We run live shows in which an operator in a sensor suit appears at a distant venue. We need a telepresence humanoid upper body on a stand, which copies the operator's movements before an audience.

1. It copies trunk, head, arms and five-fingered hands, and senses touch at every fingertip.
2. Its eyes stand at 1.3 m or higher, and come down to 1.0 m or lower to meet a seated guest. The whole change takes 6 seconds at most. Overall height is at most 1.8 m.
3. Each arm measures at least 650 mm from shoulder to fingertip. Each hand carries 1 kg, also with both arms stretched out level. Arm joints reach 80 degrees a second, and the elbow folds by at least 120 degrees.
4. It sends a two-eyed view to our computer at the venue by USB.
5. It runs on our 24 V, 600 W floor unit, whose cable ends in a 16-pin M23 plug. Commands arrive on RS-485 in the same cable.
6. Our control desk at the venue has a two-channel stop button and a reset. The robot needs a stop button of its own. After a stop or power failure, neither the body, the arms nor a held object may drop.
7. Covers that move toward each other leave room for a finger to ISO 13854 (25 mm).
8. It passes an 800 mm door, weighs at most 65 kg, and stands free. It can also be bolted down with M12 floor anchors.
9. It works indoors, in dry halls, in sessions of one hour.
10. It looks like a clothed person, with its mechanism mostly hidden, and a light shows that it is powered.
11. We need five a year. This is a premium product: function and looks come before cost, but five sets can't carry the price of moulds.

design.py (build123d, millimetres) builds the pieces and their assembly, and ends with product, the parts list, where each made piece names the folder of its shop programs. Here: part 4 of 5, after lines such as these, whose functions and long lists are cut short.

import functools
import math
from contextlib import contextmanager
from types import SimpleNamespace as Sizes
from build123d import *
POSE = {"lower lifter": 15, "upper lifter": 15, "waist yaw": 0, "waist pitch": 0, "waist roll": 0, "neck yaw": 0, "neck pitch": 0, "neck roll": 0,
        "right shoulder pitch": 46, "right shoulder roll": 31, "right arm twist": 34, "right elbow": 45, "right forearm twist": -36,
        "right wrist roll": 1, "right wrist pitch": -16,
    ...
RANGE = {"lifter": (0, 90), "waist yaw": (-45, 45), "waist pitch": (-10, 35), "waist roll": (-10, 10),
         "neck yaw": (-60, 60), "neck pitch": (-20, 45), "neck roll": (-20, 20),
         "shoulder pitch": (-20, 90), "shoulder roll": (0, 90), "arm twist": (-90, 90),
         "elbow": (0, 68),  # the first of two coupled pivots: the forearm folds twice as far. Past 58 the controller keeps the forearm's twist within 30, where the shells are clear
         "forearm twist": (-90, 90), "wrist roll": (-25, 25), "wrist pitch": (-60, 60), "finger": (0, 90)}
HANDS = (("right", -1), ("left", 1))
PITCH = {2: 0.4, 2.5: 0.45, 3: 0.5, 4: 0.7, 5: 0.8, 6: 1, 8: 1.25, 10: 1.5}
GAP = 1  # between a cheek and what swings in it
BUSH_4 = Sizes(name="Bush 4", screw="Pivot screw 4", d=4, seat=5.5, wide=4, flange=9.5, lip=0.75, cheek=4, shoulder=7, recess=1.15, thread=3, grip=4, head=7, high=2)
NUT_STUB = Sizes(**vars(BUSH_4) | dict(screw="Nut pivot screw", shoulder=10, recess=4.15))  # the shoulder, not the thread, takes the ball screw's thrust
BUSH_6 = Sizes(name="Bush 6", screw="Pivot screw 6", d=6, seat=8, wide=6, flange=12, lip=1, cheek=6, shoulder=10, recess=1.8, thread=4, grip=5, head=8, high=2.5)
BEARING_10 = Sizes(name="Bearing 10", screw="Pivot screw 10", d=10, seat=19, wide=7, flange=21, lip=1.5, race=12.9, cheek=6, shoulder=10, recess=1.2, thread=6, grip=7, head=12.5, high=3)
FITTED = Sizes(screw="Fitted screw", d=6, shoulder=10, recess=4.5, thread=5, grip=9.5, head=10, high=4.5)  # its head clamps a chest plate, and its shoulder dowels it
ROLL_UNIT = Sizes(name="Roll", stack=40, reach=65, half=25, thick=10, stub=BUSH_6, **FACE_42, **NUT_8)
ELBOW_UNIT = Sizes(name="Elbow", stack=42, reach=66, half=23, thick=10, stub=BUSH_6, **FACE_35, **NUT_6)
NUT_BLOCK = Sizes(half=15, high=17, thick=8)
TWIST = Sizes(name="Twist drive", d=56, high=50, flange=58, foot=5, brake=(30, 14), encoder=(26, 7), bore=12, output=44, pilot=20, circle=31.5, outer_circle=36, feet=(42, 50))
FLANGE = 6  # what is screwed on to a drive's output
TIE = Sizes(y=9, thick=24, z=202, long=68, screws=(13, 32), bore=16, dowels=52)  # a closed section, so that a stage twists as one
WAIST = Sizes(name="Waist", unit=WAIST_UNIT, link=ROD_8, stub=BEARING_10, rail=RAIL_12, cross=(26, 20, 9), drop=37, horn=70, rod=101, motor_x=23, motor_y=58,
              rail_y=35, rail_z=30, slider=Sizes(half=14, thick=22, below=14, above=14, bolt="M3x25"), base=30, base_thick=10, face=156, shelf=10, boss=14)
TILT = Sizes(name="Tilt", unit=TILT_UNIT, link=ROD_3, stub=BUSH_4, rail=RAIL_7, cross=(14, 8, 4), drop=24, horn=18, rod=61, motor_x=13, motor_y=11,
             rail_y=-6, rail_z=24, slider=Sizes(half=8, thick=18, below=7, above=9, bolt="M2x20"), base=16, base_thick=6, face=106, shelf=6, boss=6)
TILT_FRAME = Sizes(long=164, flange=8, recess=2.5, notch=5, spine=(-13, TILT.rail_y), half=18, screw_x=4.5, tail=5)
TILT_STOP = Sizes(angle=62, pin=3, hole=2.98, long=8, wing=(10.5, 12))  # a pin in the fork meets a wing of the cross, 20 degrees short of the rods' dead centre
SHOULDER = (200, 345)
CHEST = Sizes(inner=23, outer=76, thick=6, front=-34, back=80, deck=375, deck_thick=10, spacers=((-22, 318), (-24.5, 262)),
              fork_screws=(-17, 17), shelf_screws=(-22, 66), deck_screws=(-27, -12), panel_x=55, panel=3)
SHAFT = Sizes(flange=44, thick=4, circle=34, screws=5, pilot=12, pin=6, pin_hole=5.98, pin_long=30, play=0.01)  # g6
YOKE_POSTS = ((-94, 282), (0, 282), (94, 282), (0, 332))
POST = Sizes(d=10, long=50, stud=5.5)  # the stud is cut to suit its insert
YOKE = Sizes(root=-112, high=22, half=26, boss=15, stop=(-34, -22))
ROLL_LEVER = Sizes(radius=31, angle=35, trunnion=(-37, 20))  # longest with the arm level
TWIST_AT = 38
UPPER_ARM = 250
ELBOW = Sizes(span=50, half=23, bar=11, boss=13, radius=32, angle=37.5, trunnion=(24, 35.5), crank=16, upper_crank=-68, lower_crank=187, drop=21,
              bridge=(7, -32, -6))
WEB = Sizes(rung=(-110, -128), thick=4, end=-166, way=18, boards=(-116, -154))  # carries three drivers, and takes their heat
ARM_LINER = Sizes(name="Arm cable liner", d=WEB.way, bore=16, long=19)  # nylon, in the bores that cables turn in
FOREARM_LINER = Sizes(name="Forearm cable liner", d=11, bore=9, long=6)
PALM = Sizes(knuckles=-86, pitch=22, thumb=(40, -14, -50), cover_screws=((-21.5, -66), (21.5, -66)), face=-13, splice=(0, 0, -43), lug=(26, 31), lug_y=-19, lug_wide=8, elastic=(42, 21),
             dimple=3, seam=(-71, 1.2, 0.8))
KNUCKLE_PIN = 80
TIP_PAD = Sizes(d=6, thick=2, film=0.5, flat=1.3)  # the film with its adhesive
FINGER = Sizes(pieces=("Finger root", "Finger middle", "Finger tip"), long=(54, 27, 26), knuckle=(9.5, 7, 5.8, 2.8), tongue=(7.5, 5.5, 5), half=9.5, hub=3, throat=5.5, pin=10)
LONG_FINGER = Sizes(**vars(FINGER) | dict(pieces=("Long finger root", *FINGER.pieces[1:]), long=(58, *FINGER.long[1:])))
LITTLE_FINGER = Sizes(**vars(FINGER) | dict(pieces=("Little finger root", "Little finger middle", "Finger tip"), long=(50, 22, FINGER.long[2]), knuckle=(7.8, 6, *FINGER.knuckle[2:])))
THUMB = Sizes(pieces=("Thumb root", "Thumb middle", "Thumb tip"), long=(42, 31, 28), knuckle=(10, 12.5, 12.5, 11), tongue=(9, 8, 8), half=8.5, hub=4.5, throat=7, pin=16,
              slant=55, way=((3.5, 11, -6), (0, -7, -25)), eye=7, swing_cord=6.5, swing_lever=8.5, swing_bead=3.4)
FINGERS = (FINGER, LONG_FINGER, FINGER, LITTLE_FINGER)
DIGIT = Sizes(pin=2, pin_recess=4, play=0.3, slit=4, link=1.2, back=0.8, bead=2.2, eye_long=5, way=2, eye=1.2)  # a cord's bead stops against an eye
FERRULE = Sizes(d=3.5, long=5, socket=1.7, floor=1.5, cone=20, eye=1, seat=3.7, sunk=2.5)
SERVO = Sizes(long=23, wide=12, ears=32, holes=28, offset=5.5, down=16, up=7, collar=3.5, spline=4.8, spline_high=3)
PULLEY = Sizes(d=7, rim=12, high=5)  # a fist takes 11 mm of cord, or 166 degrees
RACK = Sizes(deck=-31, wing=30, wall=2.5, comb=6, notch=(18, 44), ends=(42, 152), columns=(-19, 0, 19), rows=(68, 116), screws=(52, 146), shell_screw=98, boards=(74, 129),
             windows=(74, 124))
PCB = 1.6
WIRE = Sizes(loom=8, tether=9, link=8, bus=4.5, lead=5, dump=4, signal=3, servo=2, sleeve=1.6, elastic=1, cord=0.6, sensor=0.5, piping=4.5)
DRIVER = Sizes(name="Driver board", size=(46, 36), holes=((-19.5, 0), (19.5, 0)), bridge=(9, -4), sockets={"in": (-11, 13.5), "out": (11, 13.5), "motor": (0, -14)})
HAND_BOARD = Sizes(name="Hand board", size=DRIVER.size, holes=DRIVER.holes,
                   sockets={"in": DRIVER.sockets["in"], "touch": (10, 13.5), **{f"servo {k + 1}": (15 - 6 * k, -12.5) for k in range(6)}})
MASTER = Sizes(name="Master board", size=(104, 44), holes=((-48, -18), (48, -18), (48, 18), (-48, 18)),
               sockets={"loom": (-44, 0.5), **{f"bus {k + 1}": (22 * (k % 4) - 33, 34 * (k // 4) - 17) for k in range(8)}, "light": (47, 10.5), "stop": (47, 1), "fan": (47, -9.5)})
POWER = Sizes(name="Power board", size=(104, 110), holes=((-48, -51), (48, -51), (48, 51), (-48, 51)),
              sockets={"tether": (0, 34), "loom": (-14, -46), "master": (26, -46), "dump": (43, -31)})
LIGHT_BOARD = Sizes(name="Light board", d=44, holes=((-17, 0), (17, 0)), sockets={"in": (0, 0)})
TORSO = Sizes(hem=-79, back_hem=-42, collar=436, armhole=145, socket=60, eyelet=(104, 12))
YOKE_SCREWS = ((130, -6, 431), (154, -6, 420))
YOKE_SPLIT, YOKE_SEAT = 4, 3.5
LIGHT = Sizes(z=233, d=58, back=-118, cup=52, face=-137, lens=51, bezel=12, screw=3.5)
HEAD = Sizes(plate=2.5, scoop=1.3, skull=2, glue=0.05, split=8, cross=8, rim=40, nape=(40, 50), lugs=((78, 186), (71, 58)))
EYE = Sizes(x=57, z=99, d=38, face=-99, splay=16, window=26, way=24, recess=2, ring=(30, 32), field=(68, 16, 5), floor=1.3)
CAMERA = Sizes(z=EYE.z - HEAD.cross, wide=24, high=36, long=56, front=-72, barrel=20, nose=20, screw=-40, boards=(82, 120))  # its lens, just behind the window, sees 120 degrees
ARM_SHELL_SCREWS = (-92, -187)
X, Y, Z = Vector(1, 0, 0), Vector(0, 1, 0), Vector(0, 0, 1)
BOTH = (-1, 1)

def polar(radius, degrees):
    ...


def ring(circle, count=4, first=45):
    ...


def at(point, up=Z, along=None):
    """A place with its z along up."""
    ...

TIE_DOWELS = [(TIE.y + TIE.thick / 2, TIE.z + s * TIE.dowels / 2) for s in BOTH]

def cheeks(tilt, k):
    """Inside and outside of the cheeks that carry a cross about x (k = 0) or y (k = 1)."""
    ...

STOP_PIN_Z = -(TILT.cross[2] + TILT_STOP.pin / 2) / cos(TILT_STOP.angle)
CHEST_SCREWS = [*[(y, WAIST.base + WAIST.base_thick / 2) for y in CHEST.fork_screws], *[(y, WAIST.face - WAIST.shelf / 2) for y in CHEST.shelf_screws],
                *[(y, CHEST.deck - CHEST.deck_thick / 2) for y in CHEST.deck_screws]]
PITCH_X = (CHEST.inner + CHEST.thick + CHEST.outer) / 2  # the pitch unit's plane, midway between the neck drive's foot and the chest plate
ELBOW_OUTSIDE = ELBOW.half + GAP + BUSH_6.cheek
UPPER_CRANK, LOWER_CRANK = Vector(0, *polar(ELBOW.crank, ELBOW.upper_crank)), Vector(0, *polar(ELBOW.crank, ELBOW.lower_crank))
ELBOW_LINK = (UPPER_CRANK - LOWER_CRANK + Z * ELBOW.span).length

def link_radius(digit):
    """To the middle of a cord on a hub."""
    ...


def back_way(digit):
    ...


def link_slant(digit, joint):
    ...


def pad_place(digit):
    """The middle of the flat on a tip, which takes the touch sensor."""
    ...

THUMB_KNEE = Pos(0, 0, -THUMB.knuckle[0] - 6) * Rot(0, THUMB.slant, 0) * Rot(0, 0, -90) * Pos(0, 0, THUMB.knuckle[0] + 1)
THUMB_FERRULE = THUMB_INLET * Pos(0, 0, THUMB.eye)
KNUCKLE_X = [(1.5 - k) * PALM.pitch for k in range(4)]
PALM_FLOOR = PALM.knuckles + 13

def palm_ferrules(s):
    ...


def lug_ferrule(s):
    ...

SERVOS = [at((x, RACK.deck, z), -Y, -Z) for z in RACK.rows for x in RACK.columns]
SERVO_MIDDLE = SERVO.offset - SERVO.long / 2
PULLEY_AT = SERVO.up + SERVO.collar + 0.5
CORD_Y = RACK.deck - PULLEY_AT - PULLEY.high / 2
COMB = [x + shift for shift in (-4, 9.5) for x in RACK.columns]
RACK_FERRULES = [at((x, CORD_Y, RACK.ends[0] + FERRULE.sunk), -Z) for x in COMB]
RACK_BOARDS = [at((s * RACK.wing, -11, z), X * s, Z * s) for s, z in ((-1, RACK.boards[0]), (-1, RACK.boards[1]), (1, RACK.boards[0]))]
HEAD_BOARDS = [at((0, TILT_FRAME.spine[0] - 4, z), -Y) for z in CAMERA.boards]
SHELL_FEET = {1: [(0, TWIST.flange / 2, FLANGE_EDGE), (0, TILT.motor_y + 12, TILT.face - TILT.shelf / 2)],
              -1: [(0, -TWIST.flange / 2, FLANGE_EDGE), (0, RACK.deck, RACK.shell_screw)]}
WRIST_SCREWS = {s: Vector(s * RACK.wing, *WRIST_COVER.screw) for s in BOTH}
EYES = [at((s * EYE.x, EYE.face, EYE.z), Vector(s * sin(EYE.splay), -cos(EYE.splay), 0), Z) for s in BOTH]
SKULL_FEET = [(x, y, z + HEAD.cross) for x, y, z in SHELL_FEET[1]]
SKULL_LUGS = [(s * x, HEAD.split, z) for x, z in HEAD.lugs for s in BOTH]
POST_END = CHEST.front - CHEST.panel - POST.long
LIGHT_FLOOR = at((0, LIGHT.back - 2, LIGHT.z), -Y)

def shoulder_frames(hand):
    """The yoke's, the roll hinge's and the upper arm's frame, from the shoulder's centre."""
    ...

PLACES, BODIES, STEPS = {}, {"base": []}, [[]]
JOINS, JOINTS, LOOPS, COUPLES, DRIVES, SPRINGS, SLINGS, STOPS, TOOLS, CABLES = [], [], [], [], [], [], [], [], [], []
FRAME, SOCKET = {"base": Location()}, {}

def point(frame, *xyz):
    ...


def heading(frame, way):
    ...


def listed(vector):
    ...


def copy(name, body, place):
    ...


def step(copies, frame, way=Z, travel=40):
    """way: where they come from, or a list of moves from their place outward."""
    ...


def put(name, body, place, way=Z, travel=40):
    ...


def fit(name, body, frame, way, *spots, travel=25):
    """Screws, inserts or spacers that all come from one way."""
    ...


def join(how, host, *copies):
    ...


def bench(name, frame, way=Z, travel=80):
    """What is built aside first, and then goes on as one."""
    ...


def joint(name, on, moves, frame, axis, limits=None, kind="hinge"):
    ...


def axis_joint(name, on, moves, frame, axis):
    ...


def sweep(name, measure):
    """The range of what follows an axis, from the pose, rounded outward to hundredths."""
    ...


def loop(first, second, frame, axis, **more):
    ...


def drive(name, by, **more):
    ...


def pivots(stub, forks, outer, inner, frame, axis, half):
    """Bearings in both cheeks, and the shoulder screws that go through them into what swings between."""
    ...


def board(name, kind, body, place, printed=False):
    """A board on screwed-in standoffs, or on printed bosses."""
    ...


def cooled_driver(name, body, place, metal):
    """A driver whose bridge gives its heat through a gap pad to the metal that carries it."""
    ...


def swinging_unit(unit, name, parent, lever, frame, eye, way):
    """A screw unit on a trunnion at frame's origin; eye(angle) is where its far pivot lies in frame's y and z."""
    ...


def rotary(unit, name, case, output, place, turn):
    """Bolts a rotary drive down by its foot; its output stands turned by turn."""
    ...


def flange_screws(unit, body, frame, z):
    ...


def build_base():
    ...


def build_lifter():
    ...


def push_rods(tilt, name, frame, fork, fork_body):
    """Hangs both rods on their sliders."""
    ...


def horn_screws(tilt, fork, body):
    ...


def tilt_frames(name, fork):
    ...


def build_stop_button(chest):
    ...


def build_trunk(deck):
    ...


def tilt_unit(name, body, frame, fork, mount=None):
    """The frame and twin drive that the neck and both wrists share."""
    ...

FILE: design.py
def tilt_fork(body, frame):
    fork = put("Tilt fork", body, frame)
    flange_screws(TWIST, body, frame, -TILT.drop)
    join("press", fork, *fit("Stop pin", body, frame, X, (cheeks(TILT, 0)[1] - TILT_STOP.long, 0, STOP_PIN_Z)))
    return fork


def elbow_follows(first):
    """How far the crossed links turn the elbow's second pivot."""
    crank = UPPER_CRANK.rotate(Axis.X, first) + Z * ELBOW.span
    corner = math.acos((crank.length ** 2 + ELBOW.crank ** 2 - ELBOW_LINK ** 2) / (2 * crank.length * ELBOW.crank))
    return ELBOW.lower_crank - math.degrees(math.atan2(crank.Z, crank.Y) + corner)


def build_upper_arm(hand, s, chest):
    pitch, roll, twist, bend = (f"{hand} {axis}" for axis in ("shoulder pitch", "shoulder roll", "arm twist", "elbow"))
    yoke_body, shoulder, arm_body, middle, lower = (f"{hand} {body}" for body in ("shoulder yoke", "shoulder", "upper arm", "elbow block", "elbow fork"))
    yoke, hinge, sleeve = (chest * Pos(s * SHOULDER[0], 0, SHOULDER[1]) * frame for frame in shoulder_frames(hand))
    arm = sleeve * Rot(0, 0, 90 - 90 * s)
    FRAME[yoke_body], FRAME[arm_body] = yoke, arm
    first = arm * Pos(0, 0, -UPPER_ARM)
    elbow = first * Rot(-POSE[bend], 0, 0)
    fork = elbow * Pos(0, 0, -ELBOW.span) * Rot(-elbow_follows(POSE[bend]), 0, 0)
    axis_joint(pitch, "chest", yoke_body, chest * Pos(s * PITCH_X, 0, SHOULDER[1]), -X)
    axis_joint(roll, yoke_body, shoulder, hinge, -Y)
    axis_joint(twist, shoulder, arm_body, arm * Pos(0, 0, -TWIST_AT - 6), Z * -s)
    axis_joint(bend, arm_body, middle, elbow, -X)
    joint(f"{bend} second pivot", middle, lower, fork, -X, sweep(bend, elbow_follows))

    yoke_copy = put("Shoulder yoke", yoke_body, yoke, X)
    fit("Button screw M4x10", yoke_body, yoke, X, *[(YOKE.root + FLANGE, *spot) for spot in ring(SHAFT.circle, SHAFT.screws, -90)])
    with bench(arm_body, hinge, -Z):
        frame = put("Upper arm frame", arm_body, arm)
        join("press", frame, put(ARM_LINER.name, arm_body, arm * Pos(0, 0, WEB.rung[0]), Z, 50))
        for name, t, z in ((f"{hand} forearm twist", 1, WEB.boards[0]), (twist, -1, WEB.boards[0]), (bend, -1, WEB.boards[1])):
            cooled_driver(name, arm_body, arm * at((0, t * ELBOW.boss, z), Y * t, X if name == twist else -X), frame)
        swing = first * Pos(0, *ELBOW.trunnion) * Rot(180, 0, 0)
        eye = swinging_unit(ELBOW_UNIT, bend, arm_body, middle, swing, lambda a: Vector(0, *ELBOW.trunnion) - Vector(0, *polar(ELBOW.radius, ELBOW.angle - a)), -Y)
        pivots(BUSH_6, frame, arm_body, f"{bend} motor", swing, X, ELBOW_UNIT.half)
        block_copy = put("Elbow block", middle, elbow, -Z)
        pivots(BUSH_6, frame, arm_body, middle, elbow, X, ELBOW.half)
        pivots(NUT_STUB, block_copy, middle, f"{bend} nut", eye, X, NUT_BLOCK.half)
        rotary(TWIST, twist, arm_body, shoulder, arm * Pos(0, 0, -TWIST_AT - TWIST.high), s * POSE[twist])
        lever = put("Shoulder block", shoulder, hinge)
        flange_screws(TWIST, shoulder, hinge, -TWIST_AT)
    pivots(BEARING_10, yoke_copy, yoke_body, shoulder, hinge, Y, YOKE.half - GAP)
    (swing_x, swing_z), lever_at = ROLL_LEVER.trunnion, lambda a: polar(ROLL_LEVER.radius, ROLL_LEVER.angle + a)
    swing = yoke * at((swing_x, 0, swing_z), X, Y)
    eye = swinging_unit(ROLL_UNIT, roll, yoke_body, shoulder, swing, lambda a: Vector(0, lever_at(a)[1] - swing_z, lever_at(a)[0] - swing_x), Y)
    pivots(BUSH_6, yoke_copy, yoke_body, f"{roll} motor", swing, X, ROLL_UNIT.half)
    pivots(NUT_STUB, lever, shoulder, f"{roll} nut", eye, X, NUT_BLOCK.half)

    with bench(f"{hand} sleeve", arm, -Z, UPPER_ARM + 2 * ELBOW.span + TORSO.socket):
        tube = put("Arm sleeve", arm_body, sleeve)
        panel = put(f"{hand.title()} shoulder panel", "chest", yoke, Z - X)
        join("sew", panel, tube)
    SLINGS.append([panel, "chest", arm_body])


def build_digit(name, digit, host, parent, frame):
    """Segments that their link cords curl together. The thumb's root only swings."""
    for k, number in enumerate(range(digit is THUMB, 3)):
        frame, body, axis = frame * Rot(-POSE[name], 0, 0), f"{name} segment {k + 1}", f"{name} {k + 1}" if k else name
        joint(axis, parent, body, frame, -X, [end - POSE[name] for end in RANGE["finger"]])
        this = put(digit.pieces[number], body, frame, -Z, 25)
        STOPS.append({"joint": axis, "at": -POSE[name], "between": [this, host]})
        if number:
            join("press", host, put(f"Digit pin {digit.pin}", parent, frame * at((-digit.pin / 2, 0, 0), X), Z, 25))
        if k:
            COUPLES.append({"follows": axis, "drive": name, "ratio": 1, "cable": True})
        if number == 2:
            flat = frame * at(pad_place(digit), -Y)
            film = put("Touch sensor", body, flat, Z, 5)
            join("glue", film, this, put("Finger pad", body, flat * Pos(0, 0, TIP_PAD.film), Z, 5))
        host, parent, frame = this, body, frame * Pos(0, 0, -digit.long[number])


DIGITS = dict(zip(("index", "middle", "ring", "little", "thumb", "thumb swing"), (*FINGERS, THUMB, THUMB)))


def ferrules(host, body, frame, *floors, way=Z):
    """The cord's pull keeps them on their seats; a drop of glue holds them until it is threaded."""
    join("glue", host, *step([copy("Ferrule", body, frame * floor) for floor in floors], frame * floors[0], way, 25))


def build_hand(hand, s, frame):
    body, swing = f"{hand} hand", f"{hand} thumb swing"
    palm = put(f"{hand.title()} palm", body, frame)
    join("press", palm, *fit("Insert M4", body, frame, Z, *[(x, y, -TILT.drop) for x, y in ring(TWIST.circle)]))
    ferrules(palm, body, frame, *palm_ferrules(s), way=[Z * FERRULE.long, Y * -20])
    put("Palm cover", body, frame, -Y, 20)
    fit("Tapping screw 2.2", body, frame, -Y, *[(x, PALM.face, z) for x, z in PALM.cover_screws])
    ferrules(palm, body, frame, lug_ferrule(s))
    pivot = frame * Pos(s * PALM.thumb[0], *PALM.thumb[1:])
    root = pivot * Rot(0, 0, -s * POSE[swing]) * at((0, 0, 0), X * -s, Z)
    axis_joint(swing, body, f"{hand} thumb root", root, X * -s)
    for digit, x in zip(DIGITS, KNUCKLE_X):
        knuckle = frame * Pos(s * x, 0, PALM.knuckles)
        with bench(f"{hand} {digit}", knuckle, -Z, 30):
            build_digit(f"{hand} {digit}", DIGITS[digit], palm, body, knuckle)
    join("press", palm, put("Knuckle pin", body, frame * at((-KNUCKLE_PIN / 2, 0, PALM.knuckles), X), Z, 90))
    with bench(f"{hand} thumb", root, -Z, 20):
        base = put("Thumb root", f"{hand} thumb root", root)
        ferrules(base, f"{hand} thumb root", root, THUMB_FERRULE)
        STOPS.append({"joint": swing, "at": -POSE[swing], "between": [base, palm]})
        build_digit(f"{hand} thumb", THUMB, base, f"{hand} thumb root", root * THUMB_KNEE * Pos(0, 0, -THUMB.long[0]))
    join("press", palm, put(f"Digit pin {THUMB.pin}", body, pivot * Pos(0, 0, -THUMB.pin / 2), Z, 30))


def cord_order(s):
    """The servos that pull the digits of DIGITS, so that no cords cross."""
    across = sorted(range(6), key=lambda k: -s * COMB[k])
    return across[2:] + across[1::-1]


def winding(k):
    """A pulley's radius to the middle of its cord, signed by the side on which the cord leaves."""
    return math.copysign(PULLEY.d + WIRE.cord, COMB[k] - SERVOS[k].position.X) / 2


def build_forearm(hand, s):
    bend, twist, wrist = f"{hand} elbow", f"{hand} forearm twist", f"{hand} wrist"
    arm_body, lower, body, middle, hand_body = (f"{hand} {name}" for name in ("upper arm", "elbow fork", "forearm", "wrist cross", "hand"))
    fork, turn = FRAME[lower], -s * (90 + POSE[twist])
    frame = FRAME[body] = fork * Pos(0, 0, -ELBOW.drop - TWIST.high - TILT_FRAME.long) * Rot(0, 0, turn)
    cross = frame * Rot(0, POSE[f"{wrist} roll"], 0)
    palm = cross * Rot(-POSE[f"{wrist} pitch"], 0, 0)
    axis_joint(twist, lower, body, fork * Pos(0, 0, 6 - ELBOW.drop - TWIST.high), Z * -s)
    axis_joint(f"{wrist} roll", body, middle, cross, Y)
    axis_joint(f"{wrist} pitch", middle, hand_body, palm, -X)

    def twist_drive(plate):
        """Its case stands on the elbow's fork, with its tail between the cheeks, and its output carries the forearm."""
        join("press", plate, put(FOREARM_LINER.name, body, frame * Pos(0, 0, TILT_FRAME.long - TILT_FRAME.recess)))
        with bench(twist, fork, Z, 20):
            put("Elbow fork", lower, fork)
            rotary(TWIST, twist, lower, body, fork * at((0, 0, -ELBOW.drop), -Z), -turn)
        fit("Screw M4x14", body, frame, -Z, *[(x, y, TILT_FRAME.long - TILT_FRAME.flange) for x, y in ring(TWIST.outer_circle, 4, 0)])

    with bench(body, fork, -Z):
        carrier = tilt_unit(wrist, body, frame, palm, twist_drive)
        put("Tilt cross", middle, cross, -Z)
        pivots(BUSH_4, carrier, body, middle, cross, Y, TILT.cross[1])
        with bench(hand_body, palm, -Z):
            build_hand(hand, s, palm)
            wrist_fork = tilt_fork(hand_body, palm)
        pivots(BUSH_4, wrist_fork, hand_body, middle, cross, X, TILT.cross[0])
        push_rods(TILT, wrist, frame, palm, hand_body)
        horn_screws(TILT, palm, hand_body)
        with bench(f"{hand} servo rack", frame, -Y):
            rack = put("Servo rack", body, frame)
            join("press", rack, *fit("Insert M3", body, frame, -Y, SHELL_FEET[-1][1]))
            ferrules(rack, body, frame, *RACK_FERRULES)
            for digit, k in zip(DIGITS, cord_order(s)):
                place, pulley = frame * SERVOS[k], f"{hand} {digit} pulley"
                parts = step([copy("Servo", body, place), copy("Servo output", pulley, place)], place)
                fit("Tapping screw 2.2", body, place, Z, *[(SERVO_MIDDLE + t * SERVO.holes / 2, 0, 2) for t in BOTH])
                put("Pulley", pulley, place * Pos(0, 0, PULLEY_AT))
                fit("Screw M2x6", pulley, place, Z, (0, 0, PULLEY_AT + PULLEY.high))
                joint(f"{hand} {digit} servo", body, pulley, place * Pos(0, 0, SERVO.up), Z)
                drive(f"{hand} {digit}", parts)
                SOCKET[f"{hand} servo {k + 1}"] = body, place * at((SERVO.offset - SERVO.long, 0, 5 - SERVO.down), -X)
            for name, kind, place in zip((hand_body, f"{wrist} 1", f"{wrist} 2"), (HAND_BOARD, DRIVER, DRIVER), RACK_BOARDS):
                board(name, kind, body, frame * place, printed=True)
        fit("Screw M3x10", body, frame, -Y, *[(0, TILT_FRAME.spine[0] - 4, z) for z in RACK.screws], travel=40)
        put("Wrist cover", body, frame, Y, 70)
        for t, foot in WRIST_SCREWS.items():
            fit("Tapping screw 2.2", body, frame, X * t, foot + X * (t * RACK.wall), travel=30)
        for half, t in (("outer", 1), ("inner", -1)):
            put(f"{hand.title()} {half} forearm shell", body, frame, Y * t, 70)
            fit("Button screw M3x8", body, frame, Y * t, *[Vector(foot) + Y * (3 * t) for foot in SHELL_FEET[t]], travel=45)
    pivots(BUSH_6, BODIES[lower][0], lower, f"{hand} elbow block", fork, X, ELBOW.half)
    for digit, k in zip(DIGITS, cord_order(s)):
        lever = THUMB.swing_lever if digit == "thumb swing" else 4 * DIGITS[digit].throat / math.pi  # the mean over the range
        COUPLES.append({"follows": f"{hand} {digit} servo", "drive": f"{hand} {digit}", "ratio": round(lever / winding(k), 2), "cable": True})
    TOOLS.append({"on": f"{hand.title()} palm-1", "at": listed(point(palm, 0, -30, PALM.knuckles + 15)), "payload_kg": 1})

    def link_run(angle):
        crank = (LOWER_CRANK.rotate(Axis.X, -elbow_follows(angle)) - Z * ELBOW.span).rotate(Axis.X, -angle)
        return crank - UPPER_CRANK

    arm = FRAME[arm_body]
    for k, t in ((1, -1), (2, 1)):
        link_body = f"{bend} link {k}"
        place = arm * at(UPPER_CRANK + (t * (ELBOW_OUTSIDE + BUSH_4.lip + 0.05), 0, -UPPER_ARM), X * t, link_run(POSE[bend]))
        with bench(link_body, place, Z, 60):
            link = put("Elbow link", link_body, place)
            join("press", link, *fit(BUSH_4.name, link_body, place, -Z, (0, 0, 0), (ELBOW_LINK, 0, 0)))
        for owner, x in ((arm_body, 0), (lower, ELBOW_LINK)):
            fit(BUSH_4.screw, owner, place, Z, (x, 0, BUSH_4.cheek + 0.1))
        joint(f"{link_body} pin", arm_body, link_body, place, Z * t, sweep(bend, lambda a: math.degrees(math.atan2(link_run(a).Y, -link_run(a).Z))))
        loop(link_body, lower, place * Pos(ELBOW_LINK, 0, 0), Z)
    for half, t, way in (("inner", -s, [X * (-s * 42), Vector(-s * 40, 0, -80), Y * -150]), ("outer", s, X * s)):
        put(f"{hand.title()} {half} arm shell", arm_body, arm, way, 60)
        fit("Button screw M3x8", arm_body, arm, X * t, *[(t * (ELBOW_OUTSIDE + 3), 0, z) for z in ARM_SHELL_SCREWS], travel=40)


def build_costume(chest):
    front = put("Torso front", "chest", chest, -Y, 130)
    with bench("yoke", chest, -Y, 150):
        yoke = put("Yoke front", "chest", chest)
        join("press", yoke, *fit("Insert M4", "chest", chest, Y, *[(x, POST_END, z) for x, z in YOKE_POSTS]))
        step([copy("Yoke post", "chest", chest * at((x, POST_END + POST.long, z), -Y)) for x, z in YOKE_POSTS], chest, Y)
        lamp = chest * LIGHT_FLOOR * Pos(0, 0, 3.5)
        SOCKET["light"] = "chest", lamp * Rot(180, 0, 0)
        put("Light board", "chest", lamp)
        fit("Tapping screw 2.2", "chest", lamp, Z, *[(x, y, PCB) for x, y in LIGHT_BOARD.holes])
        put("Light lens", "chest", chest * at((0, LIGHT.face + 5, LIGHT.z), -Y))
        bezel = chest * at((0, LIGHT.face + LIGHT.bezel, LIGHT.z), -Y)
        put("Light bezel", "chest", bezel)
        fit("Set screw M2.5", "chest", bezel, -Y, (0, -LIGHT.d / 2, LIGHT.screw))
    fit("Screw M4x12", "chest", chest, Y, *[(x, CHEST.front, z) for x, z in YOKE_POSTS])
    build_stop_button(chest)  # its fan covers the way to these screws
    back = put("Torso back", "chest", chest, Y, 120)
    join("sew", front, back)
    for panel in (front, back):
        join("sew", panel, "Right shoulder panel-1", "Left shoulder panel-1")
    put("Yoke back", "chest", chest, Y, 120)
    fit("Tapping screw 2.9", "chest", chest, Z, *[(s * x, y, z + YOKE_SEAT) for x, y, z in YOKE_SCREWS for s in BOTH])


def build_neck(chest):
    deck = chest * Pos(0, 0, CHEST.deck)
    fork = deck * Rot(0, 0, POSE["neck yaw"]) * Pos(0, 0, TWIST.high + TILT.drop)
    cross, head = tilt_frames("neck", fork)
    axis_joint("neck yaw", "chest", "neck", fork * Pos(0, 0, -TILT.drop - 6), Z)
    axis_joint("neck pitch", "neck", "neck cross", cross, X)
    axis_joint("neck roll", "neck cross", "head", head, Y)
    rotary(TWIST, "neck yaw", "chest", "neck", deck, POSE["neck yaw"])
    neck_fork = tilt_fork("neck", fork)
    put("Tilt cross", "neck cross", cross)
    pivots(BUSH_4, neck_fork, "neck", "neck cross", cross, X, TILT.cross[0])
    with bench("head frame", head):
        carrier = tilt_unit("neck", "head", head, fork)
        put("Camera bracket", "head", head, -Y)
        fit("Screw M3x10", "head", head, -Y, *[(0, TILT_FRAME.spine[0] - 4, z) for z in RACK.screws])
        for k, place in enumerate(HEAD_BOARDS):
            board(f"neck {k + 1}", DRIVER, "head", head * place, printed=True)
        step([copy("Camera", "head", head * Pos(s * EYE.x, 0, CAMERA.z)) for s in BOTH], head)
        SOCKET.update({f"{hand} camera": ("head", head * at((s * EYE.x, CAMERA.front + CAMERA.long, CAMERA.z - 10), Y)) for hand, s in HANDS})
        fit("Button screw M4x10", "head", head, -Z, *[(s * EYE.x, CAMERA.screw, CAMERA.z - CAMERA.high / 2 - 4) for s in BOTH])
    pivots(BUSH_4, carrier, "head", "neck cross", cross, Y, TILT.cross[1])
    push_rods(TILT, "neck", head, fork, "neck")
    horn_screws(TILT, fork, "neck")
    return head


def build_face(head):
    put("Skull back", "head", head, Y, 110)
    fit("Button screw M3x8", "head", head, Y, *[Vector(foot) + Y * 3 for foot in SKULL_FEET], travel=90)
    with bench("face", head, -Y, 120):
        mask = put("Skull front", "head", head)
        join("press", mask, *fit("Insert M3", "head", head, Y, *SKULL_LUGS))
        band = put("Eye band", "head", head, -Y)
        join("glue", band, *[put("Eye window", "head", head * eye * Pos(0, 0, -EYE.recess)) for eye in EYES])
        join("glue", mask, band)
    fit("Button screw M3x8", "head", head, Y, *[Vector(lug) + Y * 3 for lug in SKULL_LUGS], travel=90)
    plates = (("Brow plate", Vector(0, -1, 1)), ("Jaw plate", -Y), ("Left cheek plate", Vector(1, -0.6, 0)), ("Right cheek plate", Vector(-1, -0.6, 0)))
    join("glue", mask, *[put(name, "head", head, way, 60) for name, way in plates])


def build():
    build_base()
    chest = build_trunk(build_lifter())
    head = build_neck(chest)
    for hand, s in HANDS:
        build_upper_arm(hand, s, chest)
        build_forearm(hand, s)
    build_costume(chest)
    build_face(head * Pos(0, 0, -HEAD.cross))
    STEPS[-1].append({"put": [copy(name, "chest", chest) for name in ("Scarf collar", "Scarf tail")], "in_place": "tied"})
    for panel in ("Torso front-1", "Torso back-1"):
        join("rests", panel, "Scarf collar-1")
    wire()


# ======== Cables and cords ========
# The places that each cable passes, body by body, in that body's frame
# At a joint it is not tied: it slides in the bores and takes its slack from a free loop. Cable ties and plugs aren't drawn
WAYS = {
    "tether": {"base": [(190, 149, 88), (190, 137, 76)]},
    "stop feed": {"chest": [(5, 41, 209), (81, -13, 223), (76, -56, 205), (53, -67, 211)]},
    "stop return": {"chest": [(1, 41, 267), (6, 24, 270), (26, -6, 233), (54, -24, 221), (76, -47, 228), (60, -62, 219)]},
    "lower master": {"base": [(206, 43, 82), (173, 13, 88), (152, -4, 77)]},
    "loom": {"base": [(174, 40, 83), (161, 7, 95), (133, -6, 94), (105, -5, 93), (69, 8, 75), (50, 60, 71), (38, 76, 99)],
             "lower lifter links": [(39, 30, 51), (39, 21, 127), (41, 2, 176), (40, 4, 244)],
             "knee": [(38, 94, -2)],
             "upper lifter links": [(-37, 5, 244), (-39, 2, 176), (-37, 19, 128), (-36, -18, 64)],
             "hip": [(-3, -15, -2), (-2, -14, -53)],
             "chest": [(2, -2, 7), (-1, -4, 30), (-30, -21, 84), (-25, -67, 135), (-30, -87, 185)]},
    "lower lifter bus": {"base": [(162, -19, 73), (163, 18, 77), (130, 29, 78), (106, 29, 78), (58, 70, 70), (27, 82, 82), (3, 82, 105), (-14, 84, 135)],
                         "lower lifter links": [(-22, 62, 71), (-19, 67, 135)]},
    "upper lifter bus": {"lower lifter links": [(-20, 72, 228), (10, 66, 280)], "knee": [(-24, 92, 0)], "upper lifter links": [(-10, 66, 280), (20, 72, 228)]},
    "waist 1 bus": {"chest": [(-26, -73, 193), (-43, -79, 188), (-57, -70, 185)]},
    "waist 1 lead": {"chest": [(-41, -75, 115), (-37, -26, 110), (-30, 1, 167)]},
    "waist yaw bus": {"chest": [(-39, -74, 178), (-22, -82, 177), (-9, -73, 180)]},
    "waist yaw lead": {"chest": [(60, -56, 20)], "hip": [(-10, -72, -79)]},
    "waist 2 bus": {"chest": [(10, -68, 184), (19, -77, 184), (32, -77, 184), (41, -68, 185)]},
    "waist 2 lead": {"chest": [(40, -74, 126), (31, -35, 109), (29, 7, 161)]},
    "neck yaw bus": {"chest": [(-2, -71, 242), (-8, -63, 262)]},
    "neck yaw lead": {"chest": [(5, -73, 271), (11, -59, 320), (4, -49, 368)]},
    "neck 1 bus": {"chest": [(7, -66, 282), (-1, -60, 308), (-1, -21, 320), (0, -8, 335), (0, -2.5, 360)],
                   "neck": [(0, -2.5, -8), (0, 0.5, 11), (5, 12, 22)],
                   "head": [(16, 34, 3), (26, 38, 20), (41, 19, 37), (40, -23, 43), (9, -51, 70)]},
    "neck 1 lead": {"head": [(-10, -50, 84), (-35, -40, 98), (-28, 32, 105), (-18, 38, 127)]},
    "neck 2 bus": {"head": [(4, -44, 108), (-5, -41, 127)]},
    "neck 2 lead": {"head": [(57, -46, 123), (58, 45, 123)]},
    "right shoulder pitch bus": {"chest": [(-46, -70, 250)]},
    "right shoulder pitch lead": {"chest": [(-55, -68, 231), (-66, -69, 204), (-85, -46, 192), (-72, 20, 190), (-56, 48, 214)]},
    "right shoulder roll bus": {"chest": [(-48, -71, 297)]},
    "right shoulder roll lead": {"chest": [(-96, -70, 320)]},
    "wrist 2 lead": {"forearm": [(47, 3, 78), (53, 3, 90), (48, 7, 107), (33, 34, 124), (19, 32, 135)]},
    "right camera": {"base": [(154, 101, 97), (144, 68, 94), (130, 62, 94), (106, 62, 94), (57, 91, 76), (12, 100, 76), (-24, 88, 96), (-36, 70, 132)],
                     "lower lifter links": [(-41, 34, 61), (-42, 18, 128), (-42, 6, 176), (-42, 8, 243)],
                     "knee": [(-40, 85, 0)],
                     "upper lifter links": [(41, 7, 242), (42, 4, 177), (42, 15, 129), (33, -6, 67)],
                     "hip": [(7, -11, -2), (6, -12, -54)],
                     "chest": [(-4, 1, 8), (-1, 2, 39), (9, -3, 91), (-3, -4, 164), (-6, -4, 300), (-3, 1.5, 360)],
                     "neck": [(-2.5, 1.5, -7), (-3.5, 4.5, 15)],
                     "head": [(-10, 15, 2), (-35, 21, 51)]},
    "right light line": {"chest": [(-122, -78, 299), (-127, -77, 233), (-103, -91, 160), (-73, -89, 94), (-89, -60, 30), (-50, -73, -35), (-65, -76, -65)]},
    "servo 2 lead": {"forearm": [(-47, 8, 73), (-36, 11, 84), (-27, 7, 87), (-21, -12, 90), (-5, -18, 94)]},
    "right index cord": {"right hand": [(-27, -21, -30), (-1, -8, -51)]},
    "servo 5 lead": {"forearm": [(-48, 6, 100), (-29, 8, 117), (-22, -11, 139), (-13, -17, 144)]},
    "right middle cord": {"right hand": [(-9, -24, -30), (7, -4, -48)]},
    "servo 3 lead": {"forearm": [(-42, 20, 95), (-12, 19, 96), (-2, -9, 90), (12, -19, 95)]},
    "right ring cord": {"right hand": [(20, -28, -36), (0, -12, -43)]},
    "servo 6 lead": {"forearm": [(-45, 6, 92), (-43, 13, 100), (-33, 12, 106), (-23, 0, 116), (-10, -4, 126), (-1, -12, 136), (13, -18, 142)]},
    "right little cord": {"right hand": [(14, -24, -15), (22, -24, -33), (11, -15, -40), (5, -4, -43), (6, 0, -50), (17, -4, -58)]},
    "servo 4 lead": {"forearm": [(-43, -19, 137), (-30, -25, 155)]},
    "right thumb cord": {"right forearm": [(-15, -42, 12)], "right thumb root": [(66, 11, -45)]},
    "right thumb sensor": {"right thumb root": [(8, 21, 8)]},
    "servo 1 lead": {"forearm": [(-46, 2, 66), (-44, 6, 80), (-30, 10, 90), (-21, -14, 94)]},

    "right thumb swing cord": {"right forearm": [(-22, -41, 10)], "right hand": [(2, -29, -9), (2, -27, -47)]},
    "right touch": {"right forearm": [(-47, -25, 56), (-36, -26, 24), (-47, -7, -11)], "right hand": [(-26, -30, -25), (-19, -29, -34)]},
    "left shoulder pitch bus": {"chest": [(28, -68, 242), (39, -64, 261)]},
    "left shoulder pitch lead": {"chest": [(55, -68, 231), (66, -69, 204), (85, -46, 192), (72, 20, 190), (56, 48, 214)]},
    "left shoulder roll bus": {"chest": [(48, -71, 298)]},
    "left shoulder roll lead": {"chest": [(99, -68, 326)]},
    "left camera": {"base": [(213, 111, 100), (179, 65, 98), (130, 58, 94), (106, 58, 94), (58, 89, 72), (10, 103, 74), (-29, 87, 95), (-34, 64, 130)],
                    "lower lifter links": [(-37, 31, 59), (-38, 19, 128), (-38, 2, 175), (-38, 3, 245)],
                    "knee": [(-36, 84, 0)],
                    "upper lifter links": [(38, 3, 245), (38, 2, 175), (36, 17, 128), (31, -13, 68)],
                    "hip": [(2, -8, -3), (3, -7, -55)],
                    "chest": [(-2, 5, 8), (3, 5, 39), (21, -5, 92), (3, -3, 153), (2, -5, 287), (3, 1.5, 360)],
                    "neck": [(2.5, 1, -3), (5, 1, 15)],
                    "head": [(10, 16, 1), (38, 28, 52)]},
    "left light line": {"chest": [(110, -90, 294), (115, -89, 246), (105, -96, 196), (56, -104, 138), (35, -88, 68), (61, -70, 14), (96, -46, -40)]},
    "left index cord": {"left hand": [(16, -30, -29), (6, -1, -53)]},
    "left middle cord": {"left hand": [(-2, -30, -34), (8, -6, -45)]},
    "left ring cord": {"left hand": [(-10, -28, -34), (1, -5, -46)]},
    "left little cord": {"left hand": [(-14, -18, -7), (-18, -29, -27), (-8, -17, -37), (-2, -7, -50), (-15, -5, -58)]},
    "left thumb cord": {"left forearm": [(16, -42, 12)], "left thumb root": [(58, -44, -28)]},
    "left thumb sensor": {"left hand": [(11, -12, -43)]},
    "left thumb swing cord": {"left forearm": [(23, -32, 7)], "left hand": [(0, -36, -13), (0, -21, -42)]},
    "left touch": {"left forearm": [(-47, -26, 57), (-39, -30, 28), (-43, -4, -6)],
                   "left hand": [(-56, 15, -23), (-104, 38, -6), (-129, 55, -5), (-118, 85, -28), (-52, 18, -35), (-32, -10, -36), (-17, -16, -41)]},
    "lower lifter lead": {"lower lifter links": [(0, 66, 205), (0, 61, 102)]},
    "upper lifter lead": {"upper lifter links": [(0, 66, 205), (0, 61, 102)]},
    "light": {"chest": [(42, -66, 225), (8, -85, 232)]},
    "right arm bus": {"chest": [(-45, -76, 232), (-85, -72, 222), (-111, -49, 189), (-121, -23, 187), (-121, -13, 218), (-110, -20, 258)],
                      "right shoulder yoke": [(-58, -20, -41), (-25, -8, -24)],
                      "right shoulder": [(-1.5, -2.5, -34)],
                      "right upper arm": [(1.5, 2, -62), (1.5, 2, -104), (3, -1, -127), (15, 6, -144), (24, 24, -144), (19, 40, -125), (13, 36, -109)]},
    "right shoulder piping": {"chest": [(-98, 18, 396), (-115, 5, 412), (-160, 0, 408)],
                              "right shoulder": [(14, 26, 49), (41, 26, 20)],
                              "right upper arm": [(-48, -3, -65), (-48, 0, -80)]},
    "right forearm bus": {"chest": [(-87, -69, 193), (-105, -42, 177), (-109, -14, 170), (-106, 6, 193), (-101, -17, 256)],
                          "right shoulder yoke": [(-61, -10, -36), (-26, 0, -22)],
                          "right shoulder": [(-1.5, 2.5, -34)],
                          "right upper arm": [(-1.5, -2, -62), (-1.5, -2, -104), (-3, -3, -122), (-8, 6, -138), (-29, 21, -154), (-41, 13, -169), (-35, -18, -191),
                                              (-13, -10, -221), (-5, -1, -248)],
                          "right elbow block": [(-3, 8, -24)],
                          "right elbow fork": [(0, -1, -3), (0, 0, -30)],
                          "right forearm": [(-1, 1, 161), (9, -2, 146), (37, -6, 134), (43, -11, 112), (52, -19, 78), (47, -23, 67)]},
    "right forearm twist lead": {"right upper arm": [(8, 39, -139), (28, 32, -159), (42, -2, -165), (32, -20, -193), (12, -8, -217), (5, -2, -245)],
                                 "right elbow block": [(8, 4, -33)],
                                 "right elbow fork": [(11, 12, 8), (8, 40, -4), (3, 43, -23)]},
    "left arm bus": {"chest": [(45, -76, 232), (85, -72, 222), (113, -50, 189), (121, -22, 187), (120, -12, 218), (126, -22, 282)],
                     "left shoulder yoke": [(-57, 26, -34), (-21, 7, -18)],
                     "left shoulder": [(-1.5, 2.5, -34)],
                     "left upper arm": [(0, 2.5, -62), (0, 2.5, -104), (2, 1, -126), (11, 8, -138), (19, 25, -140), (18, 39, -127), (14, 36, -109)]},
    "left shoulder piping": {"chest": [(98, 15, 396), (121, 13, 414)],
                             "left shoulder": [(6, -20, 45), (43, 14, 27)],
                             "left upper arm": [(42, 25, -70), (42, 25, -88)]},
    "left forearm bus": {"chest": [(88, -72, 192), (106, -49, 166), (110, -16, 163), (106, 2, 195), (108, -19, 258)],
                         "left shoulder yoke": [(-61, 16, -27), (-18, 0, -17)],
                         "left shoulder": [(-1.5, -2.5, -34)],
                         "left upper arm": [(0, -2.5, -62), (0, -2.5, -104), (1, -4, -127), (7, 2, -139), (28, 22, -153), (40, 17, -169), (32, -22, -191),
                                            (11, -12, -223), (5, -2, -247)],
                         "left elbow block": [(3, 7, -24)],
                         "left elbow fork": [(0, -1, -3), (0, 0, -30)],
                         "left forearm": [(-1, 0, 159), (10, -2, 146), (44, -7, 135), (47, -10, 104), (52, -18, 75), (46, -23, 66)]},
    "left forearm twist lead": {"left upper arm": [(-9, 39, -139), (-30, 31, -156), (-41, -1, -164), (-32, -20, -193), (-16, -12, -215), (-6, -2, -244)],
                                "left elbow block": [(-6, 3, -34)],
                                "left elbow fork": [(-7, 9, 8), (-6, 40, -4), (-2, 43, -23)]},
    "wrist 1 lead": {"forearm": [(-51, 3, 121), (-52, 4, 102), (-37, 12, 91), (-22, 31, 100), (-19, 35, 126), (-15, 29, 136)]},
    "wrist 1 bus": {"forearm": [(48, -24, 90), (53, -22, 105), (40, -32, 144), (15, -41, 167), (-21, -25, 190), (-47, -5, 169), (-52, -18, 148)]},
    "hand bus": {"forearm": [(-47, -23, 114), (-52, -21, 103), (-48, -23, 90)]},
    "arm twist bus": {"upper arm": [(-15, 36, -111), (-26, 33, -130), (-39, 0, -132), (-28, -32, -131), (-16, -37, -112)]},
    "arm twist lead": {"upper arm": [(-2, -38, -122), (-4, -43, -103), (-2, -40, -81)]},
    "elbow bus": {"upper arm": [(13, -37, -111), (14, -41, -135), (13, -37, -159)]},
    "elbow lead": {"upper arm": [(-1, -36, -147), (-3, -39, -165), (-2, -24, -179)]},
    "fan": {"chest": [(52, -55, 202), (62, -52, 198), (62, -30, 198), (45, -10, 196), (22, 8, 225), (15, 30, 262), (16, 48, 268)]},
    "dump": {"base": [(236, 57, 80), (244, 36, 77), (236, 26, 60)]},
}


def stop(body, frame, spot=(0, 0, 0), way=None):
    return body, point(frame, spot), way and heading(frame, way)


def leaves(socket):
    return [stop(*SOCKET[socket], way=Z)]


def enters(socket):
    return [stop(*SOCKET[socket], way=-Z)]


def cable(name, d, finish, start, end, hand=""):
    """From start along its way to end; hand: both arms have the same way."""
    ties = WAYS.get(name, {})
    stops = start + [stop(hand + body, FRAME[hand + body], spot) for body in ties for spot in ties[body]] + end
    through = []
    for k, (body, here, way) in enumerate(stops):
        if not way:
            before, after = here - stops[max(k - 1, 0)][1], stops[min(k + 1, len(stops) - 1)][1] - here
            way = before.normalized() + after.normalized() if 0 < k < len(stops) - 1 else before + after
        through.append([body, listed(here), listed(way.normalized())])
    CABLES.append({"d": d, "finish": finish, "through": through})


def lead(name, hand=""):
    cable(f"{name} lead", WIRE.lead, "black rubber", leaves(f"{hand}{name} motor"), enters(hand + name), hand)


def bus(first, *drivers, hand=""):
    """Chains drivers on the supply and CAN bus, and gives each its motor's lead."""
    for name in drivers:
        cable(f"{name} bus", WIRE.bus, "black rubber", leaves(hand + first), enters(f"{hand}{name} in"), hand)
        lead(name, hand)
        first = f"{name} out"


def digit_run(hand, digit, y, x=0):
    """Through the bores of a digit's segments, on the palm's side (y < 0) or the back."""
    name, kind, run = f"{hand} {digit}", DIGITS[digit], []
    if kind is THUMB:
        knee, (mouth, bend) = FRAME[f"{name} root"] * THUMB_KNEE, map(Vector, THUMB.way)
        out = (mouth - bend).normalized()
        run += [stop(f"{name} root", knee, spot, bend - mouth) for spot in (mouth, *[bend + out * t for t in (THUMB.eye + FERRULE.floor, 2)]) if y < 0]
        run += [stop(f"{name} root", knee, (x, y, z), -Z) for z in (bend.Z - 3 if y < 0 else -2, THUMB.throat - THUMB.long[0])]
    else:
        knuckle = FRAME[f"{name} segment 1"] * Rot(POSE[name], 0, 0)
        floor = PALM_FLOOR - PALM.knuckles
        start = [floor - FERRULE.sunk + z for z in (FERRULE.long, FERRULE.floor)] if y < 0 else [floor]
        run += [stop(f"{hand} hand", knuckle, (x, y, z), -Z) for z in (*start, kind.throat)]
    for k, number in enumerate(range(kind is THUMB, 3)):
        body = f"{name} segment {k + 1}"
        far = kind.throat - kind.long[number] if number < 2 else -kind.knuckle[2] - 4
        if y > 0:
            run.append(stop(body, FRAME[body] * Rot(POSE[name] / 2, 0, 0), (x, y, 0), -Z))
        run += [stop(body, FRAME[body], (x, y, z), -Z) for z in (-kind.knuckle[number] - 0.5, far)]
    return run


def pull_run(hand, digit):
    """A servo's cord ends in the digit's first segment."""
    kind, body = DIGITS[digit], f"{hand} {digit} segment 1"
    run = digit_run(hand, digit, -kind.throat)
    entry = [place[0] for place in run].index(body)
    return run[:entry + 1] + [stop(body, FRAME[body], (0, -kind.throat, -kind.knuckle[kind is THUMB] - DIGIT.eye_long - 1), -Z)]


def link_cords(hand, digit):
    f, name, kind = DIGIT, f"{hand} {digit}", DIGITS[digit]
    first, radius = int(kind is THUMB), link_radius(kind)
    bodies = [f"{name} root" if first else f"{hand} hand"] + [f"{name} segment {k + 1}" for k in range(3 - first)]

    def wrap(body, x, start, end):
        angles = (start, (start + end) / 2, end)
        return [stop(body, FRAME[body], (x, *polar(radius, a)), Vector(0, *polar(1, a + math.copysign(90, end - start)))) for a in angles]

    for number, (before, through, after) in enumerate(zip(bodies, bodies[1:], bodies[2:]), first):
        slant, knuckle = link_slant(kind, number), FRAME[through] * Rot(POSE[name], 0, 0)
        start = [stop(before, knuckle, (-f.link, radius, kind.throat + f.eye_long + 1), -Z)] + wrap(through, -f.link, POSE[name], -slant)
        cable("", WIRE.cord, "grey plastic", start, wrap(after, f.link, 180 - slant + POSE[name], 270) + [stop(after, FRAME[after], (f.link, kind.hub / 2 + 0.5, -radius), Y)])


def wire_hand(hand, s):
    # Cords and elastics end in crimped beads; a polyurethane elastic is fitted a third stretched, to 4 N, and a sensor's lead is a stretchable pair
    forearm, palm, root = (f"{hand} {body}" for body in ("forearm", "hand", "thumb root"))
    lug = [stop(palm, FRAME[palm] * lug_ferrule(s), (0, 0, z), -Z) for z in (FERRULE.long, FERRULE.floor, PALM.lug[0] + FERRULE.sunk - PALM.lug[1])]
    pull, back_pull = ([stop(root, FRAME[root], (0, t * s * THUMB.swing_cord, -THUMB.knuckle[0] - z), Z * t) for z in (0.5, DIGIT.eye_long + 1)[::-t]] for t in BOTH)
    for digit, k in zip(DIGITS, cord_order(s)):
        name = f"{hand} {digit}"
        cable(f"servo {k + 1} lead", WIRE.servo, "brown plastic", leaves(f"{palm} servo {k + 1}"), enters(f"{hand} servo {k + 1}"), hand + " ")
        drum = SERVOS[k].position
        wound = stop(f"{name} pulley", FRAME[forearm], (drum.X + winding(k), CORD_Y, drum.Z), -Z)
        comb = [stop(forearm, FRAME[forearm] * RACK_FERRULES[k], (0, 0, z), Z) for z in (FERRULE.sunk - RACK.comb, FERRULE.floor, FERRULE.long)]
        run = lug + pull if digit == "thumb swing" else pull_run(hand, digit)
        cable(f"{name} cord", WIRE.sleeve, "grey plastic", comb[1:], run[:2])
        cable(f"{name} cord", WIRE.cord, "grey plastic", [wound] + comb, run)
        if digit == "thumb swing":
            cable("", WIRE.elastic, "black rubber", back_pull, [stop(palm, FRAME[palm], (s * x, 0, PALM.thumb[2]), X * -s) for x in PALM.elastic])
        else:
            middle, back = back_way(DIGITS[digit])
            cable("", WIRE.elastic, "black rubber", [], digit_run(hand, digit, back, middle - 0.35))
            cable(f"{name} sensor", WIRE.sensor, "white plastic", [stop(palm, FRAME[palm], PALM.splice, -Z)], digit_run(hand, digit, back, middle + 0.5))
            link_cords(hand, digit)
    cable(f"{hand} touch", WIRE.signal, "grey plastic", leaves(f"{palm} touch"), [stop(palm, FRAME[palm], Vector(PALM.splice) + Z * 2, Y)])


def wire():
    cable("tether", WIRE.tether, "black rubber", leaves("tether socket"), enters("power tether"))
    for name, s, colour in (("stop feed", -1, "yellow"), ("stop return", 1, "orange")):
        cable(name, WIRE.signal, f"{colour} plastic", leaves(name), [stop(*SOCKET["upper master stop"], (2 * s, 0, 0), -Z)])
    cable("lower master", WIRE.link, "black rubber", leaves("power master"), enters("lower master loom"))
    cable("loom", WIRE.loom, "black rubber", leaves("power loom"), enters("upper master loom"))
    cable("light", WIRE.servo, "black rubber", leaves("upper master light"), enters("light"))
    cable("fan", WIRE.servo, "black rubber", leaves("upper master fan"), enters("fan"))
    cable("dump", WIRE.dump, "white plastic", leaves("power dump"), enters("dump"))
    bus("lower master bus 1", "lower lifter", "upper lifter")
    bus("upper master bus 2", "waist 1", "waist yaw", "waist 2")
    # The neck's bus crosses the yaw in its drive's bore, with the cameras' cables, and both buses of an arm cross its twist side by side in that drive's bore.
    # A bus that shares a bore is drawn in with bare crimped contacts, and gets its plug's housing afterwards
    bus("upper master bus 3", "neck yaw", "neck 1", "neck 2")
    for (hand, s), shoulder, arm, forearm in zip(HANDS, (6, 7), (5, 8), (1, 4)):
        bus(f"upper master bus {shoulder}", f"{hand} shoulder pitch", f"{hand} shoulder roll")
        cable(f"{hand} arm bus", WIRE.bus, "black rubber", leaves(f"upper master bus {arm}"), enters(f"{hand} forearm twist in"))
        lead(f"{hand} forearm twist")
        bus("forearm twist out", "arm twist", "elbow", hand=hand + " ")
        # The one cable that crosses the forearm's twist lies on its axis, in the drive's bore, so that it only twists, over the 130 mm from the elbow's first pivot
        cable(f"{hand} forearm bus", WIRE.bus, "#dcdcd8 plastic", leaves(f"upper master bus {forearm}"), enters(f"{hand} wrist 2 in"))
        lead("wrist 2", hand + " ")
        bus("wrist 2 out", "wrist 1", hand=hand + " ")
        cable("hand bus", WIRE.bus, "black rubber", leaves(f"{hand} wrist 1 out"), enters(f"{hand} hand in"), hand + " ")
        cable(f"{hand} camera", WIRE.signal, "black rubber", leaves(f"{hand} video"), enters(f"{hand} camera"))
        cable(f"{hand} light line", WIRE.signal, "white plastic", [], [])  # side-glow fibre, whose run under the yoke to the light isn't drawn
        cable(f"{hand} shoulder piping", WIRE.piping, "#dcdcd8 plastic", [], [])
        wire_hand(hand, s)


def arm_pose(hand, angles, curl):
    axes = ("shoulder pitch", "shoulder roll", "arm twist", "elbow", "forearm twist", "wrist roll", "wrist pitch")
    return {f"{hand} {axis}": angle for axis, angle in (*zip(axes, angles), *zip(DIGITS, [curl] * 4 + [curl * 0.4, 20 + curl * 0.7]))}


def move(seconds, trunk, neck, right, left):
    axes = ("lower lifter", "upper lifter", *[f"{part} {axis}" for part in ("waist", "neck") for axis in ("yaw", "pitch", "roll")])
    angles = dict(zip(axes, trunk + neck)) | arm_pose("right", *right) | arm_pose("left", *left)
    return {"move": {axis: angle - POSE[axis] for axis, angle in angles.items()}, "seconds": seconds}


SHOW = [move(2, (55, 50, -22, 13, 0), (-14, -9, 4), ((62, 19, 12, 18, 10, 0, -25), 5), ((48, 2, 5, 23, 10, 0, -25), 5)),
        move(2.2, (10, 12, 28, 0, 5), (22, -3, 1), ((75, 36, -15, 48, -50, -10, 10), 55), ((28, 6, -15, 42, -40, 10, 10), 55)),
        {"move": dict.fromkeys(POSE, 0), "seconds": 1.2}]


# ======== Bill of materials ========
ALU, HARD_ALU, STAINLESS = "aluminium 6061-T6", "aluminium 7075-T6", "stainless steel 420"
BLUE, BLACK_ALU, WHITE, BLACK, GREY, JERSEY = "#1ea5cf anodised", "#1b1d22 anodised", "#f4f4f2 paint", "#1c1d21 plastic", "#464946 plastic", "#1d1f25 plastic"
MADE = {
    ("mild steel S235", "black paint"): ["Base plate"],
    (ALU, BLUE): ["End bracket", "Chest plate", "Inner plate", "Motor shelf", "Neck deck"],
    (ALU, BLACK_ALU): ["Lifter foot", "Knee", "Tie plate", "Side link"],
    (ALU, "aluminium"): ["Parallel link", "Board panel", "Chest spacer", "Light bezel", "Rail plate"],
    (HARD_ALU, BLUE): ["Hip fork", "Chest fork", "Pitch lever", "Shoulder yoke", "Shoulder block", "Elbow block", "Elbow fork"],
    (HARD_ALU, BLACK_ALU): ["Upper arm frame", "Tilt frame", "Tilt fork", "Tilt motor plate", "Elbow trunnion"],
    (HARD_ALU, "aluminium"): ["Push tube", "Lifter trunnion", "Pitch trunnion", "Shoulder trunnion", "Nut block", "Elbow link", "Waist slider", "Tilt slider"],
    ("aluminium 5052-H32", "#62cfe9 paint"): ["Centre cover"],
    ("aluminium 5052-H32", "aluminium"): ["Stop bridge"],
    (STAINLESS, "stainless steel"): ["Waist cross", "Tilt cross", "Shoulder shaft", "Shaft cap"],
    ("case-hardening steel 16MnCr5", "bright steel"): ["Main pin", "Front pin"],
    ("brass C360", "brass"): ["Ferrule"],
    ("spring steel", "blackened steel"): ["Lifter spring"],
    ("PA12", "#2c2d34 paint"): ["Side cover", "Switch box", "Switch box lid"],
    ("PA12", BLACK): ["Roll screw guard", "Servo rack", "Wrist cover", "Camera bracket", "Skull front", "Skull back"],
    ("PA12", GREY): ["Left palm", "Right palm", "Palm cover", *FINGER.pieces, LONG_FINGER.pieces[0], *LITTLE_FINGER.pieces, *THUMB.pieces],
    ("PA12", WHITE): ["Yoke front", "Yoke back", "Brow plate",
                      *[f"{hand} {half} {limb} shell" for hand in ("Left", "Right") for half in ("outer", "inner") for limb in ("arm", "forearm")]],
    ("resin", WHITE): ["Jaw plate", "Left cheek plate", "Right cheek plate"],
    ("resin", "#0e0f12 plastic"): ["Eye band"],
    ("acrylic", "#14161c plastic"): ["Eye window"],
    ("acrylic", "#dff6ff plastic"): ["Light lens"],
    ("rubber NBR", "black rubber"): ["Finger pad"],
    ("fabric", JERSEY): ["Torso front", "Torso back", "Left shoulder panel", "Right shoulder panel", "Arm sleeve"],
    ("FR4", "green plastic"): [kind.name for kind in (DRIVER, HAND_BOARD, MASTER, POWER, LIGHT_BOARD)],
}
# Holes that dowel two pieces together: the zone that their axes lie in, and a point on each
CLOSE_HOLES = {
    "Side link": (0.02, [(0, *spot) for spot in TIE_DOWELS]),
    "Tie plate": (0.02, [(0, s * TIE.dowels / 2, TIE.thick / 2) for s in BOTH]),
    "Chest plate": (0.02, [(0, *spot) for spot in CHEST_SCREWS]),
    "Motor shelf": (0.04, [(s * (CHEST.outer - FITTED.recess / 2), y, -WAIST.shelf / 2) for s in BOTH for y in CHEST.shelf_screws]),
}


def thread(d, start, end, male=False, pitch=None, spot=(0, 0)):
    return {"male": male, "d": d, "pitch": pitch or PITCH[d], "from": [*spot, start], "to": [*spot, end]}


def unit_of(name, material, finish, grams, *threads):
    return {"bought": name, "material": material, "finish": finish, "grams": grams, **({"threads": list(threads)} if threads else {})}
